**Keyless drill chuck, 0.5 to 16 mm**

**Who and why**
- For workshops with pillar drills, mills and lathes that change drills many times a shift. Chuck keys get lost, or left in the chuck.

**Use**
- Grips round shanks from 0.5 to 16 mm. Opens and shuts by hand in 15 turns or fewer.
- A hand gives 5 N m with ease and 10 N m at most. This must also release a drill after the heaviest cut.
- Heaviest cut: a 16 mm drill in mild steel, with 25 N m and 3.5 kN of feed at about 400 rpm. The drill must not slip, nor the setting slacken when the machine stops.
- Speeds to 4,000 rpm. Nothing may stand proud to catch a sleeve.
- Run-out on a test pin: 0.2 mm at most.

**Fits**
- Machine socket: Morse 2 with tang, DIN 228 B.
- The chuck must come off its shank and fit any B16 arbor, DIN 238: 15.733 mm at the chuck's back, 24 mm long.
- Users seat the tapers with a sharp push on the chuck's face.

**Size**
- At most 145 mm from the Morse gauge line to the foremost point, at any setting.
- At most 55 mm across, and 1.5 kg with its shank.

**Environment and service**
- Steel chips, cutting oil, damp workshops.
- Worn gripping parts can be replaced.

**Business**
- 8,000 a year. Middle price: better than hobby grade, below precision grade.
- We are a general engineering works with machining, presswork, welding, heat treatment and finishing. Outside suppliers offer castings, forgings, mouldings, sintered parts, bearings and fasteners.

---

**What 5 N m of hand and 25 N m of drill ask for**

A hand cannot supply the grip that a 25 N m cut needs, so the cut itself has to tighten the chuck. The machine should drive one side of a screw while the drill, dragged back by the cut, holds the other. Clockwise drilling must be the closing direction, which makes the thread left-handed.

Two cases set the sizes: 5 N m by hand, where friction wastes grip, and 25 N m from the drill, where thrust is highest.

**One central screw pushes three jaws**

Three jaws slide forward inside a cone and are wedged inward. They could carry threads on their backs and run in a ring nut. But that nut must surround jaws standing 16 mm apart, so its thread is about 30 mm across. At a friction of 0.15 and a lead of 3 mm, 5 N m then gives 5,000 / (0.48 + 15 × 0.155) = 1.8 kN.

A screw on the axis can be much smaller. With Tr14x3 the pitch radius is 6.25 mm, the lead angle 4.4 degrees and the dry friction angle 8.8 degrees. The thrust is 5,000 / (6.25 × tan 13.2°) = 3.4 kN, so the central screw wins.

A 2 mm lead would push harder, with 19 kN under the heaviest cut, but its dry thread would then need 19,000 × 6.5 × tan 6° = 13 N m to release, against the hand's 10. A 4 mm lead would save a quarter of the turns, but its lead angle is 6.1 degrees. Cutting oil can bring the friction angle down to 5.9 degrees, and the setting would not hold. So the lead is 3 mm.

**Cone angle: grip against length**

The jaws open to 16.5 mm and shut to 0.4 mm, so each moves 8.05 mm radially. At 20 degrees a side the screw travels 22.1 mm, or 7.4 turns.

Under the 25 N m cut the dry screw pushes with 25,000 / 1.47 = 17 kN. Each jaw then squeezes the shank with about 9.5 kN, and the three hold 3 × 9.5 × 0.15 × 8 = 34 N m.

- A 30 degree cone shortens the travel, but holds only about 23 N m, less than the cut's 25.
- A 15 degree cone needs 30 mm of travel. The tips and the guard round them reach 8 mm further and the screw grows by 8 mm, which just passes the 145 mm.

**Balls under the thrust**

The thrust runs in a loop: screw, jaws, cone, outer sleeve, and back to the body that holds the screw. The sleeve turns on the body under this load. A plain face at 16 mm radius with a friction of 0.1 would cut the hand's thrust from 3.4 to 1.6 kN, so the load goes through balls.

Eighteen 5.5 mm balls nearly fill a 32.4 mm pitch circle. The tracks have a 2.85 mm radius and bear at 63 degrees. I estimate the static rating at 26 kN. The load is 17 kN with a dry thread and 22 kN with an oily one, so the thread is assembled clean and dry.

**Guiding the jaws and opening them again**

The sleeve has three pieces. The hood carries the cone, the shell carries the ball race, and a slotted guide lies between them. Separate pieces leave the hood's cone as a plain ground surface.

On drills under about 10 mm the jaws' tips stand ahead of the cone, by up to 13.5 mm, and could catch a sleeve. The hood therefore runs on past the cone as a smooth guard 14 mm long. Its 22 mm bore clears the jaws, and the wheel that grinds the cone runs out into it.

Each jaw's foot is a flat tee in a T-slot of the screw's head. It slides inward as the screw advances, and its hooks pull the jaw back on opening. Lips along the jaw's back ride on ledges in the guide, 2.25 mm below the cone's surface, and these spread the jaws without springs.

A 4 mm spring pin in the guide lies in a notch of the shell. At the 11 N m of the hardest release it carries 11,000 / 19 = 0.6 kN.

**Hood joint**

A pressed hood would need a press at every jaw change, so the hood screws on with an M44x1 thread. A 44.5 mm ground register centres the cone. Tightening to 130 N m preloads the joint to about 26 kN, above the worst thrust of 22 kN, and is thirteen times the 10 N m a hand applies. That assumes a friction of 0.1; at 0.13 only 20 kN are left, so the torque must be set from a measured preload.

**The push that seats the tapers**

A blow on the hood must not reach the collar's set screw. The guide's rear end stands 0.2 mm from the body's flange, while the shell stands 0.6 mm from the collar. The sleeve moves back about 0.3 mm and the guide lands on the flange. Fully seating the B16 taper takes an estimated 13 kN, or 27 MPa on that ring.

**Steels and processes at 8,000 a year**

Most pieces are round, with ground diameters. Turning from bar or tube needs no dies at this volume, and grinding follows hardening.

- **Body, shell and arbor:** case-hardening steel 16MnCr5, for hard races and tapers over a tough core. The threads of body and shell are kept soft. The wheel and threading tool need grooves and chambers to run out into.
- **Hood, guide and screw:** alloy steel 42CrMo4. The hood is hardened at its cone only. The guide's slots have round ends for the cutter, and the screw's T-slots open at the rim.
- **Jaws:** bearing steel 100Cr6, milled from bar, hardened through to 60–62 HRC and ground in sets of three.
- **Collar:** free-cutting steel 11SMnPb30, as it carries only the holding hand.

Hood, shell and collar are blackened and oiled against damp. Hood and collar have rolled knurls of 1.2 mm pitch. Balls, spring pin and M6x10 set screw are bought.

**Order of assembly**

1. Stand the shell thread upward and bed the balls in grease.
2. Run the screw into the body and lower both onto the balls.
3. Drive the pin into the guide and drop the guide in, pin in notch.
4. With the screw a few turns forward, slide the jaws in from the side. Their heels then pass the hood's thread.
5. Screw on the hood and tighten it, with the shell held by a pin spanner.
6. Fit the collar and lock its set screw on the body's flat.
7. Press in the arbor, with both tapers dry.

**Check against the brief**

- **Shanks 0.5 to 16 mm:** met, 0.4 to 16.5 mm.
- **15 turns:** met, 7.4.
- **No slip at 25 N m:** to be tested. Against torque alone the jaws hold 34 N m at a friction of 0.15. The feed takes 3.5 of the 17 kN off the cone, which leaves 34 × 13.5 / 17 = 27 N m, or 3.4 kN at the shank's surface. Torque and feed together need √(3.1² + 3.5²) = 4.7 kN, so a large drill must rest on the screw's head. Below about 11.5 mm a drill slips before it tightens the screw further, and relies on the hand's grip. On an 11 mm shank 5 N m of hand holds 3 × 1.9 × 0.15 × 5.5 = 4.7 N m, while the cut takes roughly 25 × (11 / 16)² = 12 N m. The jaws' lands need a rougher finish, with a friction of about 0.25: drills above about 7 mm then tighten the screw, and the hand's grip holds smaller ones. The tapers need about 4 kN of seating to hold 25 N m, and the feed gives 3.5 kN, so the user's push matters.
- **Setting stays:** to be tested. With 4.4 degrees of lead against 5.9 degrees of friction when oily, only 1.5 are left against slackening. The sleeve's inertia eats into that when the spindle brakes, by an amount still to be calculated.
- **Release by hand:** to be tested after the heaviest cut. A dry thread needs 17,000 × 6.25 × tan 4.4° = 8 N m against 10, but a dry friction of 0.2 instead of 0.15 makes it 25 × tan 7.3° / tan 16.1° = 11 N m. A pin spanner on the shell would free it, but the brief asks for the hand alone. This stays open: the screw needs a finish that keeps its friction near 0.15, or the buyer must allow the spanner. The same dry friction protects the race.
- **4,000 rpm:** met for grip. A jaw of about 15 g is thrown outward with some 40 N, against 1.9 kN of grip from the hand. Balance isn't shown: the pull of the shell's notch and the body's flat has to be worked out.
- **Nothing proud:** met. The set screw sits 2 mm below the collar's knurl, and the jaws' tips stay behind the guard's face at any setting. The guard costs drills over 10 mm 14 mm of reach.
- **Run-out 0.2 mm:** to be tested; the tolerances add up to 0.1 mm.
- **Morse 2 and B16:** met, by the standards' sizes. Parting chuck and shank isn't shown: a wedge finds only a sloped shoulder 1.3 mm high on the arbor, whose load needs a sum.
- **145 mm:** met, 130 mm to the guard's face at any setting.
- **55 mm across:** met, 50 mm.
- **1.5 kg:** estimated at 1.4 kg, to be weighed.
- **Chips, oil and damp:** to be tested. There are no seals, only close fits, and chips can lodge inside the guard. Oil on the screw raises the thrust to 22 kN, against the race's rating of 26 kN.
- **Replaceable jaws:** not yet met for the user. They come out as a set of three, but the hood, tightened to 130 N m, has only its knurl to hold. It needs spanner holes too, flat-bottomed and 2.5 mm deep, in the smooth band ahead of the knurl, as the wall under the knurl is too thin.
- **Middle price:** not costed.

Three limits go into the instructions. A large drill must rest on the screw's head. A 3 mm shank must go at least 10 mm past the jaws' tips and a 0.5 mm one 13.5 mm, which is 14 mm from the guard's face for both, or the squeeze falls ahead of the hood's support and the jaws rock. Running in reverse loosens the grip.

design.py (build123d, millimetres) builds the pieces and their assembly, and ends with product, the parts list, where each made piece names the folder of its shop programs. Its other words: bodies: what moves as one, the first standing still; joins: how the copies of a body hold; joints: a tree, each at 0 in the pose drawn; holds_by: the pair that keeps a setting, or hand, or load; stops: copies that meet at the end of a range; loops: pins that close a linkage; couples: gears, screws, belts and cables; order: each copy with the way it comes from, and how far; show: about six seconds of the product at work; stands: false if it is held, hung or bolted down; mounted: what a wall, door or bench holds; along: threaded on before the wire is fixed; part_of: the larger machine; carries: the load of its use; yearly: how many are made in a year; spec: the ratings, loads, sizes and flows of such a product; lead: screwed in along its way; tolerances: datums, sizes and fits that matter, by piece.

FILE: design.py
"""Keyless drill chuck, 0.5 to 16 mm, on an MT2-B16 arbor. Round pieces lie on Z, measured back from the front of the hood's cone."""
from math import cos, pi, radians, sqrt, tan

from build123d import *


EDGE, LEAD_IN = 0.3, 0.6  # broken edges; chamfers that lead a fit or a thread in
PLAY, FINE = 0.05, 0.02  # running and slip fits, and the ground ones that centre the drill, off the shaft
ROOT_R = 0.2  # left by the wheel in ground corners
KNURL_PITCH, KNURL_ANGLE, KNURL_DEPTH = 1.2, 30, 0.35  # diamond knurl, rolled into the hood's barrel and the collar's rim
KNURL = f"DIN 82 RGE {KNURL_PITCH}"

# Hood
HOOD_D, HOOD_L = 50, 54.5
NOSE_D, NOSE_L, NOSE_EDGE = 31, 17.5, 0.6
GUARD_L = 14  # ahead of the cone, round the jaws' tips at any setting
BAND_D, KNURL_Z, KNURL_EDGE = 48.5, 26, 1
BARREL_Z = KNURL_Z + (HOOD_D - BAND_D) / 2
MOUTH_D = 22
CONE = 20  # degrees a side
SLOPE = tan(radians(CONE))
HOOD_BORE, RAMP = 44.5, 0.5  # room for the jaws' heels and the threading tool
THREAD_D, THREAD_PITCH, THREAD_Z = 44, 1, 42  # M44x1 between hood and shell, oiled and tightened to 130 N m, which preloads it to 26 kN
REGISTER_D, REGISTER_Z = 44.5, HOOD_L - 3  # centres the hood's cone on the shell

# Shell
SHELL_D, SHOULDER_Z = 47.5, 71
NECK_D, NECK_Z, NECK_BLEND = 43, 74, 2
SPANNER_D, SPANNER_Z, SPANNER_DEPTH, DRILL_POINT = 7.5, 62.5, 2.5, 118
SPANNER_ANGLES = (30, 150, 270)
RELIEF_D, RELIEF_W, RELIEF_R = 42.5, 2, 0.5
SHELL_BORE, JOURNAL_D = 38, 26.8
NOTCH_W, NOTCH_L = 4.2, 6.5  # takes the drive pin

# Collar
COLLAR_D, COLLAR_Z, COLLAR_END, COLLAR_EDGE = 46.5, 87, 101.5, 1
SHELL_END = COLLAR_Z - 0.6  # clear of the collar when the sleeve is pushed back
SEAT_D = 24
SET_D, SET_L, SET_KEY, SET_SINK = 6, 10, 3, 7  # ISO 4026 M6x10 in a countersunk hole
SET_Z = (COLLAR_Z + COLLAR_END) / 2

# Body and thrust race
BODY_Z, FLANGE_Z, RACE_Z, FLANGE_ROOT = 42.5, 51.5, 55.5, 0.6
BODY_END = COLLAR_END + 2
FLANGE_D, SHAFT_D = SHELL_BORE - 0.6, JOURNAL_D - FINE
FLAT_R, FLAT_W = SEAT_D / 2 - 1, 7  # under the set screw
CHAMBER_D, CHAMBER_Z, CHAMBER_END = 15, 65.5, 77  # run-out of thread and socket
BALL_D, BALLS, RACE_R = 5.5, 18, 2.85  # greased; form-ground races, +-0.01, that bear at 63 degrees: 26 kN static rating to ISO 76
RACE_W = (SHELL_BORE - SHAFT_D) / 2
STEP_Z = RACE_Z + 2 * RACE_R - sqrt((2 * RACE_R - BALL_D) ** 2 - (2 * RACE_R - RACE_W) ** 2)
BALL_R, BALL_Z = (SHELL_BORE - RACE_W) / 2, (RACE_Z + STEP_Z) / 2

# Spindle screw: Tr14x3 left hand, ISO 2904, run clean and dry
SCREW_D, LEAD, FLANK, CREST_GAP, BACKLASH = 14, 3, 15, 0.25, 0.1
PITCH_D, CORE_D = SCREW_D - LEAD / 2, SCREW_D - LEAD - 2 * CREST_GAP
NUT_BORE, NUT_D = SCREW_D - LEAD, SCREW_D + 2 * CREST_GAP
STEM_L, STEM_EDGE = 34, 1.9  # stops 3 short of the arbor
UNDERCUT_D, UNDERCUT_W, UNDERCUT_R = SCREW_D - 2 * STEM_EDGE, 6, 1.5
HEAD_BORE, HEAD_L, HEAD_TAPER = 26, 10, 4  # the head's front follows the cone, which leaves metal under the guide's ledges
HEAD_D, HEAD_Z = HEAD_BORE - 2 * PLAY, BODY_Z - HEAD_L
THROAT_W, TEE_W, TEE_H, TEE_DEPTH = 4.5, 7.5, 2.2, 4  # T-slots for the jaws' feet

# Jaw guide
GUIDE_Z, GUIDE_BORE = 0.4, 17
GUIDE_D, CONE_GAP = 41, 0.03  # lies between the hood's cone and the shell's face, and turns with both
END_PLAY = 0.2  # to the body's flange, greased, which takes a push on the hood when the tapers are seated
SPIGOT_D, GUIDE_END = SHELL_BORE - FINE, FLANGE_Z - END_PLAY
FLOOR_Z = 9.5
SLOT_W, SLOT_L, SLOT_DEPTH, SLOT_CORNER = 7, 41, 14.5, 3  # measured along and square to the cone
TRACK_W, TRACK_DEPTH = 10, 2.25  # ground ledges under the jaws' lips, which keep the jaws from rocking
PIN_D, PIN_L, PIN_WALL, PIN_SLIT = 4, 6, 0.8, 0.4  # spring pin, ISO 8752 4x6
PIN_Z, PIN_R = 46, 15  # driven to the bottom of a blind hole
JAW_ANGLES = (60, 180, 300)

# Jaw: ground and kept in sets of three
OPEN_D, SHUT_D = 16.5, 0.4
STROKE = (OPEN_D - SHUT_D) / 2 / SLOPE
TIP_Z = 8.5  # behind the cone's front when wide open; the tips stand 10 ahead of it on a 3 mm drill, inside the guard
TIP_LEAD = 0.5  # lets a shank push a hanging jaw aside
JAW_L, JAW_H, JAW_W = HEAD_Z + TEE_DEPTH - TIP_Z, 13.4, SLOT_W - PLAY
TIP_H = MOUTH_D / 2 + TIP_Z * SLOPE - OPEN_D / 2
VEE = tan(radians(120 / 2))  # the three jaws meet on flanks of 120 degrees
LAND = SHUT_D * VEE
BACK_R, LIP_W, LIP_DEPTH = 11, 9.5, TRACK_DEPTH - PLAY
FOOT_L, FOOT_W, HOOK_L, HOOK_W = 2, 6.8, 2.5, 4.2

# Arbor: B16 to DIN 238, and Morse 2 with tang to DIN 228 B
TAPER = 0.04995
B16_D, B16_L, B16_EDGE, B16_OUT = 15.733, 24, 1.5, 4
B16_GRIP = 0.02  # interference when seated
WAIST_D, WAIST_L, WAIST_RISE = 15.3, 3, 1.5
MT2_D, MT2_OUT, MT2_L, MT2_EDGE = 17.780, 5, 75, 0.6
TANG_D, TANG_T, TANG_L, TANG_ROOT, TANG_EDGE = 13.5, 6.3, 16, 6, 1.6
CENTRE_D, CENTRE_ANGLE, PILOT_D, PILOT_L = 3.35, 60, 1.6, 3  # centre holes, DIN 332 A
ARBOR_Z, WAIST_Z = BODY_END - B16_L, BODY_END + B16_OUT
MT2_Z = WAIST_Z + WAIST_L + MT2_OUT
ARBOR_END = MT2_Z + MT2_L
TANG_Z = ARBOR_END - TANG_L
TANG_RUN = sqrt(TANG_ROOT**2 - (TANG_ROOT - (TANG_D - TANG_T) / 2) ** 2)

FEED, ROLL = 3 * LEAD, 40


def cone_r(z):
    """Radius of the hood's inner cone."""
    return MOUTH_D / 2 + z * SLOPE


def cone_z(r):
    return (r - MOUTH_D / 2) / SLOPE


def b16_r(z, grip=0):
    return (B16_D + grip + (z - BODY_END) * TAPER) / 2


def mt2_r(z):
    return (MT2_D - (z - MT2_Z) * TAPER) / 2


def incline(r):
    """Plane at the cone's angle through radius r at z = 0: its x runs back along the cone, its z stands out of it."""
    return Plane((r, 0, 0), x_dir=(SLOPE, 0, 1), z_dir=(1, 0, -SLOPE))


def gap_width(d, inside=False):
    """Width of the trapezoidal thread's gap at diameter d, on the screw or inside the body."""
    return (LEAD + BACKLASH) / 2 + (PITCH_D - d if inside else d - PITCH_D) * tan(radians(FLANK))


def thread_gap(root_d, mouth_d, z):
    """One left-hand turn of that gap, starting at z."""
    root, mouth = (gap_width(d, root_d > mouth_d) / 2 for d in (root_d, mouth_d))
    with BuildPart() as gap:
        with BuildLine() as turn:
            Helix(LEAD, LEAD, PITCH_D / 2, center=(0, 0, z), lefthand=True)
        with BuildSketch(Plane.XZ):
            Polygon((root_d / 2, z - root), (mouth_d / 2, z - mouth), (mouth_d / 2, z + mouth), (root_d / 2, z + root), align=None)
        sweep(path=turn.line, is_frenet=True)
    return gap.part


def drilled(d, length):
    """A blind hole along Z; its full diameter ends at the origin, and the drill's point lies beyond."""
    with BuildPart() as hole:
        Cylinder(d / 2, length, align=(Align.CENTER, Align.CENTER, Align.MAX))
        Cone(d / 2, 0, d / 2 / tan(radians(DRILL_POINT / 2)), align=(Align.CENTER, Align.CENTER, Align.MIN))
    return hole.part


def knurled(part, d, start, end):
    """The part with rows of diamonds raised on its diameter d, between two heights."""
    teeth, rows = round(pi * d / KNURL_PITCH), round((end - start) * tan(radians(KNURL_ANGLE)) / KNURL_PITCH)
    step, core = (end - start) / rows, Solid.make_cylinder(d / 2 - 2 * KNURL_DEPTH, end - start)

    def node(i, j):  # tips and roots alternate both ways
        return Vector(d / 2 - KNURL_DEPTH * ((i + j) % 2), 0, step * j / 2).rotate(Axis.Z, 180 * i / teeth)

    flanks = [[node(i, j), node(i + a, j), node(i, j + b)] for j, b in ((0, 1), (1, -1), (1, 1), (2, -1)) for i in range(j % 2, 2 * teeth, 2) for a in (1, -1)]
    ends = [[node(i, j) for i in range(2 * teeth)] for j in (0, 2)]
    row = Solid(Shell([Face(Wire.make_polygon(points)) for points in flanks + ends])) - core
    band = Pos(Z=start) * (Solid.make_cylinder(d, end - start) - core)
    return (part - band).fuse(*[Pos(Z=start + n * step) * row for n in range(rows)], glue=True)


def corners(sketch, *points):
    """The sketch's vertices at the given (radius, z)."""
    return [sketch.vertices().sort_by_distance(point)[0] for point in points]


def make_hood():
    with BuildPart() as hood:
        with BuildSketch(Plane.XZ) as half:
            Polygon((MOUTH_D / 2, 0), (MOUTH_D / 2, -GUARD_L), (NOSE_D / 2 - NOSE_EDGE, -GUARD_L), (NOSE_D / 2, NOSE_EDGE - GUARD_L),
                    (BAND_D / 2, NOSE_L), (BAND_D / 2, KNURL_Z),
                    (HOOD_D / 2, BARREL_Z), (HOOD_D / 2, HOOD_L), (REGISTER_D / 2, HOOD_L),
                    (REGISTER_D / 2, REGISTER_Z - RAMP), (THREAD_D / 2, REGISTER_Z - RAMP - (REGISTER_D - THREAD_D) / 2), (THREAD_D / 2, THREAD_Z),
                    (HOOD_BORE / 2, THREAD_Z - RAMP), (HOOD_BORE / 2, cone_z(HOOD_BORE / 2)), align=None)
            chamfer(corners(half, (HOOD_D / 2, HOOD_L)), KNURL_EDGE)
            chamfer(corners(half, (MOUTH_D / 2, -GUARD_L), (REGISTER_D / 2, HOOD_L)), EDGE)
        revolve(axis=Axis.Z)
    return knurled(hood.part, HOOD_D, BARREL_Z, HOOD_L - KNURL_EDGE)


def make_shell():
    register, relief_z = (REGISTER_D - FINE) / 2, REGISTER_Z - RELIEF_W
    with BuildPart() as shell:
        with BuildSketch(Plane.XZ) as half:
            Polygon((SHELL_BORE / 2, THREAD_Z), (THREAD_D / 2, THREAD_Z), (THREAD_D / 2, relief_z), (RELIEF_D / 2, relief_z), (RELIEF_D / 2, REGISTER_Z),
                    (register, REGISTER_Z), (register, HOOD_L), (SHELL_D / 2, HOOD_L), (SHELL_D / 2, SHOULDER_Z), (NECK_D / 2, NECK_Z), (NECK_D / 2, SHELL_END),
                    (JOURNAL_D / 2, SHELL_END), (JOURNAL_D / 2, STEP_Z), (SHELL_BORE / 2, STEP_Z), align=None)
            fillet(corners(half, (SHELL_BORE / 2, STEP_Z)), RACE_R)
            fillet(corners(half, (RELIEF_D / 2, relief_z), (RELIEF_D / 2, REGISTER_Z)), RELIEF_R)
            fillet(corners(half, (register, HOOD_L)), ROOT_R)
            fillet(corners(half, (SHELL_D / 2, SHOULDER_Z), (NECK_D / 2, NECK_Z)), NECK_BLEND)
            chamfer(corners(half, (THREAD_D / 2, THREAD_Z), (SHELL_BORE / 2, THREAD_Z)), LEAD_IN)
            chamfer(corners(half, (register, REGISTER_Z), (SHELL_D / 2, HOOD_L), (NECK_D / 2, SHELL_END), (JOURNAL_D / 2, SHELL_END), (JOURNAL_D / 2, STEP_Z)), EDGE)
        revolve(axis=Axis.Z)
        with BuildSketch(Plane.YZ):
            with Locations((0, THREAD_Z)):
                SlotOverall(2 * NOTCH_L, NOTCH_W, rotation=90)
        extrude(amount=SHELL_D, mode=Mode.SUBTRACT)
        for angle in SPANNER_ANGLES:
            add(Rot(Z=angle) * Pos(SHELL_D / 2 - SPANNER_DEPTH, 0, SPANNER_Z) * Rot(Y=-90) * drilled(SPANNER_D, SPANNER_D), mode=Mode.SUBTRACT)
    return shell.part


def make_collar():
    with BuildPart() as collar:
        with BuildSketch(Plane.XZ) as half:
            Polygon((SEAT_D / 2, COLLAR_Z), (COLLAR_D / 2, COLLAR_Z), (COLLAR_D / 2, COLLAR_END), (SEAT_D / 2, COLLAR_END), align=None)
            chamfer(half.vertices().group_by(Axis.X)[-1], COLLAR_EDGE)
            chamfer(half.vertices().group_by(Axis.X)[0], EDGE)
        revolve(axis=Axis.Z)
        with Locations(Pos(0, -COLLAR_D / 2, SET_Z) * Rot(X=90)):
            hole = CounterSinkHole(SET_D / 2, SET_SINK / 2, depth=COLLAR_D / 2, counter_sink_angle=90, mode=Mode.PRIVATE)
    return knurled(collar.part, COLLAR_D, COLLAR_Z + COLLAR_EDGE, COLLAR_END - COLLAR_EDGE) - hole


def make_body():
    journal, seat = SHAFT_D / 2, (SEAT_D - PLAY) / 2
    with BuildPart() as body:
        with BuildSketch(Plane.XZ) as half:
            Polygon((NUT_BORE / 2, BODY_Z), (HEAD_D / 2, BODY_Z), (HEAD_D / 2, FLANGE_Z), (FLANGE_D / 2, FLANGE_Z), (FLANGE_D / 2, RACE_Z),
                    (journal, RACE_Z), (journal, COLLAR_Z), (seat, COLLAR_Z), (seat, BODY_END), (b16_r(BODY_END), BODY_END),
                    (b16_r(CHAMBER_END), CHAMBER_END), (CHAMBER_D / 2, CHAMBER_END - RAMP), (CHAMBER_D / 2, CHAMBER_Z),
                    (NUT_BORE / 2, CHAMBER_Z - (CHAMBER_D - NUT_BORE) / 2), align=None)
            fillet(corners(half, (journal, RACE_Z)), RACE_R)
            fillet(corners(half, (HEAD_D / 2, FLANGE_Z)), FLANGE_ROOT)
            chamfer(corners(half, (NUT_BORE / 2, BODY_Z)), STEM_EDGE)
            chamfer(corners(half, (HEAD_D / 2, BODY_Z), (journal, COLLAR_Z), (seat, BODY_END), (b16_r(BODY_END), BODY_END)), LEAD_IN)
            chamfer(corners(half, (FLANGE_D / 2, FLANGE_Z), (FLANGE_D / 2, RACE_Z)), EDGE)
        revolve(axis=Axis.Z)
        with Locations((0, -FLAT_R, SET_Z)):
            Box(SEAT_D, SEAT_D, FLAT_W, align=(Align.CENTER, Align.MAX, Align.CENTER), mode=Mode.SUBTRACT)
        gap = thread_gap(NUT_D, NUT_BORE - CREST_GAP, BODY_Z - LEAD / 2)
        for turn in range(int((CHAMBER_Z - BODY_Z) / LEAD) + 2):
            add(Pos(Z=turn * LEAD) * gap, mode=Mode.SUBTRACT)
    return body.part


def make_spindle_screw():
    tail = BODY_Z + STEM_L
    with BuildPart() as screw:
        with BuildSketch(Plane.XZ) as half:
            Polygon((0, HEAD_Z), (HEAD_D / 2 - HEAD_TAPER * SLOPE, HEAD_Z), (HEAD_D / 2, HEAD_Z + HEAD_TAPER), (HEAD_D / 2, BODY_Z), (UNDERCUT_D / 2, BODY_Z),
                    (UNDERCUT_D / 2, BODY_Z + UNDERCUT_W - STEM_EDGE), (SCREW_D / 2, BODY_Z + UNDERCUT_W), (SCREW_D / 2, tail), (0, tail), align=None)
            fillet(corners(half, (UNDERCUT_D / 2, BODY_Z)), UNDERCUT_R)
            chamfer(corners(half, (HEAD_D / 2, BODY_Z)), EDGE)
            chamfer(corners(half, (SCREW_D / 2, tail)), STEM_EDGE)
        revolve(axis=Axis.Z)
        for width, z, height in (THROAT_W, HEAD_Z, TEE_DEPTH), (TEE_W, HEAD_Z + TEE_DEPTH - TEE_H, TEE_H):
            with BuildSketch(Plane.XY.offset(z)):
                with PolarLocations(0, len(JAW_ANGLES), JAW_ANGLES[0]):
                    Rectangle(HEAD_D, width, align=(Align.MIN, Align.CENTER))
            extrude(amount=height, mode=Mode.SUBTRACT)
        gap = thread_gap(CORE_D, SCREW_D + CREST_GAP, BODY_Z + LEAD)
        for turn in range(int(STEM_L / LEAD)):
            add(Pos(Z=turn * LEAD) * gap, mode=Mode.SUBTRACT)
    return screw.part


def make_jaw_guide():
    with BuildPart() as guide:
        with BuildSketch(Plane.XZ) as half:
            Polygon((GUIDE_BORE / 2, GUIDE_Z), (cone_r(GUIDE_Z) - CONE_GAP, GUIDE_Z), (GUIDE_D / 2, cone_z(GUIDE_D / 2 + CONE_GAP)),
                    (GUIDE_D / 2, THREAD_Z), (SPIGOT_D / 2, THREAD_Z), (SPIGOT_D / 2, GUIDE_END), (HEAD_BORE / 2, GUIDE_END), (HEAD_BORE / 2, FLOOR_Z + HEAD_TAPER),
                    (HEAD_BORE / 2 - HEAD_TAPER * SLOPE, FLOOR_Z), (GUIDE_BORE / 2, FLOOR_Z), align=None)
            fillet(corners(half, (SPIGOT_D / 2, THREAD_Z)), RELIEF_R)
            chamfer(corners(half, (SPIGOT_D / 2, GUIDE_END), (HEAD_BORE / 2, GUIDE_END)), LEAD_IN)
            chamfer(corners(half, (GUIDE_BORE / 2, GUIDE_Z), (GUIDE_D / 2, THREAD_Z)), EDGE)
        revolve(axis=Axis.Z)
        for angle in JAW_ANGLES:
            for width, depth in (SLOT_W, SLOT_DEPTH), (TRACK_W, TRACK_DEPTH):
                with BuildSketch(Rot(Z=angle) * incline(MOUTH_D / 2).location):
                    RectangleRounded(2 * SLOT_L, width, SLOT_CORNER)
                extrude(amount=-depth, mode=Mode.SUBTRACT)
            with BuildSketch(Rot(Z=angle) * incline(MOUTH_D / 2).offset(-TRACK_DEPTH).location):  # breaks the ledges' edges
                Rectangle(2 * SLOT_L, SLOT_W + 2 * EDGE)
            extrude(amount=-2 * EDGE, taper=45, mode=Mode.SUBTRACT)
        add(Pos(PIN_R, 0, PIN_Z) * Rot(Y=-90) * drilled(PIN_D, PIN_L), mode=Mode.SUBTRACT)
    return guide.part


def make_jaw():
    """The gripping land lies on Z, the tip at the origin."""
    flank = (LIP_W - LAND) / 2 / VEE
    with BuildPart() as jaw:
        with BuildSketch():
            Polygon((0, -LAND / 2), (flank, -LIP_W / 2), (JAW_H, -LIP_W / 2), (JAW_H, LIP_W / 2), (flank, LIP_W / 2), (0, LAND / 2), align=None)
        extrude(amount=JAW_L)
        with BuildSketch(Plane((TIP_H, 0, 0), x_dir=(-1, 0, SLOPE), z_dir=(SLOPE, 0, 1))) as tee:  # T-section, square to the back
            Rectangle(LIP_DEPTH, 2 * LIP_W, align=(Align.MIN, Align.CENTER))
            Rectangle(2 * BACK_R, JAW_W, align=(Align.MIN, Align.CENTER))
            Circle(BACK_R, align=(Align.MIN, Align.CENTER), mode=Mode.INTERSECT)
            fillet(corners(tee, (LIP_DEPTH, JAW_W / 2), (LIP_DEPTH, -JAW_W / 2)), ROOT_R)
        extrude(amount=2 * JAW_L, both=True, mode=Mode.INTERSECT)
        with BuildSketch(Plane.YZ):  # a tee that hooks into the screw's head
            with Locations((0, JAW_L)):
                Rectangle(2 * LIP_W, 2 * (FOOT_L + HOOK_L))
                Rectangle(HOOK_W, 2 * (FOOT_L + HOOK_L), mode=Mode.SUBTRACT)
                Rectangle(FOOT_W, 2 * FOOT_L, mode=Mode.SUBTRACT)
        extrude(amount=JAW_H, mode=Mode.SUBTRACT)
        with BuildSketch(Plane.XZ):
            Polygon((0, 0), (TIP_LEAD, 0), (0, TIP_LEAD * VEE), align=None)
        extrude(amount=LIP_W, both=True, mode=Mode.SUBTRACT)
    return jaw.part


def make_arbor():
    rise, point = WAIST_Z + WAIST_L + WAIST_RISE, CENTRE_D / 2 / tan(radians(CENTRE_ANGLE / 2))
    with BuildPart() as arbor:
        with BuildSketch(Plane.XZ) as half:
            Polygon((0, ARBOR_Z + point), (CENTRE_D / 2, ARBOR_Z), (b16_r(ARBOR_Z, B16_GRIP), ARBOR_Z), (b16_r(WAIST_Z, B16_GRIP), WAIST_Z),
                    (WAIST_D / 2, WAIST_Z + LEAD_IN), (WAIST_D / 2, WAIST_Z + WAIST_L), (mt2_r(rise), rise), (mt2_r(TANG_Z - MT2_EDGE), TANG_Z - MT2_EDGE),
                    (TANG_D / 2, TANG_Z), (TANG_D / 2, ARBOR_END), (CENTRE_D / 2, ARBOR_END), (0, ARBOR_END - point), align=None)
            chamfer(corners(half, (B16_D / 2, ARBOR_Z)), B16_EDGE)
            fillet(corners(half, (TANG_D / 2, ARBOR_END)), TANG_EDGE)
        revolve(axis=Axis.Z)
        for place in Pos(Z=ARBOR_Z + PILOT_L), Pos(Z=ARBOR_END - PILOT_L) * Rot(X=180):
            add(place * drilled(PILOT_D, PILOT_L), mode=Mode.SUBTRACT)
        with BuildSketch(Plane.YZ):
            with Locations((TANG_T / 2, TANG_Z + TANG_RUN - TANG_ROOT)):
                RectangleRounded(2 * TANG_L, 2 * TANG_L, TANG_ROOT, align=Align.MIN)
            mirror(about=Plane.YZ)
        extrude(amount=TANG_D, both=True, mode=Mode.SUBTRACT)
    return arbor.part


def make_ball():
    with BuildPart() as ball:
        Sphere(BALL_D / 2)
    return ball.part


def make_drive_pin():
    with BuildPart() as pin:
        Cylinder(PIN_D / 2, PIN_L, align=(Align.CENTER, Align.CENTER, Align.MIN))
        chamfer(pin.edges().filter_by(GeomType.CIRCLE), EDGE)
        Hole(PIN_D / 2 - PIN_WALL)
        Box(PIN_D, PIN_SLIT, PIN_L, align=(Align.MIN, Align.CENTER, Align.MIN), mode=Mode.SUBTRACT)
    return pin.part


def make_collar_screw():
    with BuildPart() as screw:
        Cylinder(SET_D / 2, SET_L, align=(Align.CENTER, Align.CENTER, Align.MAX))
        chamfer(screw.edges().sort_by(Axis.Z)[0], LEAD_IN)
        with BuildSketch():
            RegularPolygon(SET_KEY / 2, 6, major_radius=False)
        extrude(amount=-SET_KEY, mode=Mode.SUBTRACT)
    return screw.part


LYING = Pos(Z=HOOD_D / 2) * Plane.YZ.location
CHUCK = LYING * Rot(Z=ROLL)
JAW_PLACES = [CHUCK * Rot(Z=angle) * Pos(OPEN_D / 2 - FEED * SLOPE, 0, TIP_Z - FEED) for angle in JAW_ANGLES]


def spot(place, *point):
    return [round(v, 4) for v in (place * Pos(*point)).position]


def way(place, *vector):
    return [round(v, 6) for v in ((place * Pos(*vector)).position - place.position).normalized()]


if __name__ == "__main__":
    jaw, ball = make_jaw(), make_ball()
    assembly = Compound(children=[
        CHUCK * make_body(),  # Body-1
        LYING * make_arbor(),  # Arbor-1
        CHUCK * make_collar(),  # Collar-1
        CHUCK * Pos(0, -FLAT_R - SET_L, SET_Z) * Rot(X=90) * make_collar_screw(),  # Collar screw, thread lock-1
        *[CHUCK * Pos(Z=BALL_Z) * place * ball for place in PolarLocations(BALL_R, BALLS)],  # Ball
        CHUCK * make_shell(),  # Shell-1
        CHUCK * make_hood(),  # Hood-1
        CHUCK * make_jaw_guide(),  # Jaw guide-1
        CHUCK * Pos(PIN_R, 0, PIN_Z) * Rot(Y=90) * make_drive_pin(),  # Drive pin-1
        CHUCK * Pos(Z=-FEED) * make_spindle_screw(),  # Spindle screw-1
        *[place * jaw for place in JAW_PLACES],  # Jaw
    ])

CASE_STEEL, ALLOY_STEEL = "case-hardening steel 16MnCr5", "alloy steel 42CrMo4"
GENERAL = "ISO 2768-fH"
FRONT, BACK, ON_AXIS = [-1, 0, 0], [1, 0, 0], spot(CHUCK, 0, 0, BODY_Z)
WIDE_OPEN, SHUT = -360 * FEED / LEAD, 360 * (STROKE - FEED) / LEAD
JAWS = list(enumerate(JAW_PLACES, 1))
HOOD_THREAD = {"d": THREAD_D, "pitch": THREAD_PITCH, "from": [0, 0, THREAD_Z]}

product = {
    "name": "Keyless drill chuck 0.5-16 mm on an MT2-B16 arbor",
    "yearly": 8000,
    "pieces": {  # one finish each, though grinding leaves the hood's nose bright and the arbor's waist and tang black
        "Hood": {"folder": "hood", "material": ALLOY_STEEL, "finish": "blackened steel", "threads": [{**HOOD_THREAD, "male": False, "to": [0, 0, REGISTER_Z - RAMP]}]},
        "Shell": {"folder": "shell", "material": CASE_STEEL, "finish": "blackened steel", "threads": [{**HOOD_THREAD, "male": True, "to": [0, 0, REGISTER_Z - RELIEF_W]}]},
        "Collar": {"folder": "collar", "material": "free-cutting steel 11SMnPb30", "finish": "blackened steel"},
        "Body": {"folder": "body", "material": CASE_STEEL, "finish": "steel"},
        "Spindle screw": {"folder": "spindle_screw", "material": ALLOY_STEEL, "finish": "steel"},
        "Jaw guide": {"folder": "jaw_guide", "material": ALLOY_STEEL, "finish": "steel"},
        "Jaw": {"folder": "jaw", "material": "bearing steel 100Cr6", "finish": "steel"},
        "Arbor": {"folder": "arbor", "material": CASE_STEEL, "finish": "steel"},
        "Ball": {"bought": f"BALL {BALL_D}"},
        "Drive pin": {"bought": f"spring pin ISO 8752 {PIN_D}x{PIN_L}", "material": "spring steel", "finish": "blackened steel"},
        "Collar screw, thread lock": {"bought": f"ISO4026 M{SET_D}x{SET_L}"},
    },
    "bodies": {
        "body": ["Body-1", "Arbor-1", "Collar-1", "Collar screw, thread lock-1"],
        "sleeve": ["Hood-1", "Shell-1", "Jaw guide-1", "Drive pin-1"],
        "screw": ["Spindle screw-1"],
        **{f"jaw {n}": [f"Jaw-{n}"] for n, _ in JAWS},
    },
    "joins": [
        ["Arbor-1", "Body-1", "press"],  # a self-holding taper, which a wedge parts again
        ["Drive pin-1", "Jaw guide-1", "press"],
    ],
    "joints": [
        {"name": "twist", "type": "hinge", "on": "body", "moves": "sleeve", "at": ON_AXIS, "axis": BACK, "range": [WIDE_OPEN, SHUT],
         "holds_by": ["Spindle screw-1", "Body-1"]},  # the thread locks itself
        # The screw turns with the sleeve only because the jaws' feet key it to the guide
        {"name": "feed", "type": "slide", "on": "sleeve", "moves": "screw", "at": ON_AXIS, "axis": FRONT, "range": [-FEED, STROKE - FEED]},
        *[{"name": f"grip {n}", "type": "slide", "on": "sleeve", "moves": f"jaw {n}", "at": spot(place, TIP_H, 0, 0), "axis": way(place, -SLOPE, 0, -1),
           "range": [travel / cos(radians(CONE)) for travel in (-FEED, STROKE - FEED)]} for n, place in JAWS],
    ],
    "couples": [{"follows": "feed", "drive": "twist", "ratio": LEAD / 360, "left": True, "between": ["Spindle screw-1", "Body-1"]}],
    "loops": [{"type": "slot", "between": ["screw", f"jaw {n}"], "at": spot(place, TIP_H, 0, JAW_L - FOOT_L / 2), "axis": way(place, 0, 1, 0), "along": way(place, 1, 0, 0)}
              for n, place in JAWS],
    "stops": [{"joint": "twist", "at": WIDE_OPEN, "between": ["Spindle screw-1", "Body-1"]}, {"joint": "feed", "at": STROKE - FEED, "between": ["Jaw-1", "Jaw-2"]}],
    "order": [
        {"put": ["Shell-1"]},
        *[{"put": [f"Ball-{n + 1}"], "from": FRONT, "travel": 25} for n in range(BALLS)],  # bedded in grease
        {"group": "body", "steps": [{"put": ["Body-1"]}, {"put": ["Spindle screw-1"], "from": FRONT, "travel": STEM_L, "lead": -LEAD, "at": ON_AXIS}]},
        {"put": ["@body"], "from": FRONT, "travel": 60},
        {"group": "guide", "steps": [{"put": ["Jaw guide-1"]}, {"put": ["Drive pin-1"], "from": way(CHUCK, 1, 0, 0), "travel": PIN_L}]},
        {"put": ["@guide"], "from": FRONT, "travel": 30},
        *[{"put": [f"Jaw-{n}"], "from": way(place, 1, 0, 0), "travel": 20} for n, place in JAWS],
        {"put": ["Hood-1"], "from": FRONT, "travel": 60},  # screwed on over its last nine turns
        {"put": ["Collar-1"], "from": BACK, "travel": 20},
        {"put": ["Collar screw, thread lock-1"], "from": way(CHUCK, 0, -1, 0), "travel": 12},
        {"put": ["Arbor-1"], "from": BACK, "travel": 30},
    ],
    "show": [{"move": {"twist": WIDE_OPEN}, "seconds": 1.2}, {"move": {"twist": SHUT}, "seconds": 3}, {"move": {"twist": 0}, "seconds": 2}],
    "carries": [{"on": [f"Jaw-{n}" for n, _ in JAWS], "newtons": 3500, "way": BACK}],  # feed force of a 16 mm drill in steel
    "stands": False,
    "mounted": ["Arbor-1"],
    "part_of": "pillar drill",  # or any machine with a Morse 2 socket
    "tolerances": {  # from the Morse taper to the jaws' lands they add up to 0.1 of run-out at most
        # The Morse taper is ground between the same centres as the B16 taper and ring-gauged: js6, 0.01 of run-out to it, Ra 0.4
        "Arbor": {"general": GENERAL, "features": [{"at": [0, 0, SET_Z], "d": round(2 * b16_r(SET_Z, B16_GRIP), 2), "size": "js6", "ra": 0.4}]},
        "Body": {"general": GENERAL, "datums": [[SHAFT_D / 2, 0, CHAMBER_END], [FLANGE_D / 2 - 1, 0, RACE_Z]],
                 "features": [{"at": [SHAFT_D / 2, 0, CHAMBER_END], "size": "h5", "ra": 0.4},
                              {"at": [0, 0, SET_Z], "size": "JS6", "position": 0.01, "ra": 0.4},
                              {"at": [HEAD_D / 2, 0, PIN_Z], "size": "h7"},
                              {"at": [FLANGE_D / 2 - 1, 0, FLANGE_Z], "place": 0.03},
                              {"at": [SEAT_D / 2 + 0.4, 0, COLLAR_Z], "place": 0.05},
                              {"at": [HEAD_D / 2 - 2, 0, BODY_Z], "place": 0.05}]},
        "Shell": {"general": GENERAL, "datums": [[0, (REGISTER_D + SHELL_D) / 4, HOOD_L], [JOURNAL_D / 2, 0, CHAMBER_END]],
                  "features": [{"at": [JOURNAL_D / 2, 0, CHAMBER_END], "size": "H6", "ra": 0.4},
                               {"at": [0, SHELL_BORE / 2, FLANGE_Z], "size": "H6", "position": 0.01},
                               {"at": [0, (REGISTER_D - FINE) / 2, HOOD_L - 1], "size": "h5", "position": 0.01},
                               {"at": [0, GUIDE_D / 2, THREAD_Z], "place": 0.02},
                               {"at": [0, JOURNAL_D / 2 + 1, STEP_Z], "place": 0.03},
                               {"at": [0, JOURNAL_D / 2 + 1, SHELL_END], "place": 0.05}]},
        # The cones of hood and guide are gauged from each piece's two datums: +-0.01 on the diameter, 0.01 of run-out, Ra 0.4
        "Hood": {"general": GENERAL, "datums": [[0, (REGISTER_D + SHELL_D) / 4, HOOD_L], [REGISTER_D / 2, 0, HOOD_L - 1]],
                 "features": [{"at": [REGISTER_D / 2, 0, HOOD_L - 1], "size": "H6", "ra": 0.4}]},
        "Jaw guide": {"general": GENERAL, "datums": [[0, (SPIGOT_D + GUIDE_D) / 4, THREAD_Z], [0, SPIGOT_D / 2, PIN_Z]],
                      "features": [{"at": [0, SPIGOT_D / 2, PIN_Z], "size": "h6"},
                                   {"at": [0, HEAD_BORE / 2, PIN_Z], "size": "H7", "position": 0.02},
                                   {"at": [0, (HEAD_BORE + SPIGOT_D) / 4, GUIDE_END], "place": 0.05},
                                   *[{"at": spot(Rot(Z=angle) * incline(MOUTH_D / 2).location, FLOOR_Z / 2, side * y, -depth), "place": 0.01}  # slots and ledges
                                     for angle in JAW_ANGLES for side in (1, -1) for y, depth in ((SLOT_W / 2, TRACK_DEPTH + 1), (LIP_W / 2, TRACK_DEPTH))]]},
        "Jaw": {"general": GENERAL, "datums": [spot(incline(TIP_H).location, JAW_L / 2, 0, 0), [TIP_H, 0, JAW_L], [TIP_H, JAW_W / 2, JAW_L / 2]],
                "features": [{"at": [0, 0, JAW_L / 2], "place": 0.005},
                             {"at": [TIP_H, -JAW_W / 2, JAW_L / 2], "place": 0.01},
                             *[{"at": spot(incline(TIP_H).location, JAW_L / 2, side * (JAW_W + LIP_W) / 4, -LIP_DEPTH), "place": 0.01} for side in (1, -1)]]},
        "Spindle screw": {"general": GENERAL, "datums": [[HEAD_D / 2, 0, BODY_Z - 2], [HEAD_D / 2 - 4, 0, BODY_Z]],
                          "features": [{"at": [HEAD_D / 2, 0, BODY_Z - 2], "size": "h7"},
                                       {"at": spot(Rot(Z=JAW_ANGLES[0]), HEAD_D / 2 - 2, 0, HEAD_Z + TEE_DEPTH), "place": 0.02}]},  # the three slots' floors, as one plane
    },
    "spec": {
        "size": [GUARD_L + ARBOR_END, HOOD_D, HOOD_D],
        "grams": 1380,
        "rpm": 4000,
        "work": [{"drive": "twist", "by": "hand", "out": "feed", "travel": round(STROKE, 1), "newtons": 3000}],
        # A 16 mm drill's torque tightens the screw to 17 kN dry, 22 kN oily. It enters at the jaws; a hand on the hood gives 10 N m
        "loads": [{"joint": "twist", "newton_metres": 25}],
        "mates": [["Arbor-1", "MT2 shank"], ["Arbor-1", "B16 arbor"], ["Body-1", "B16 chuck"]],
    },
}
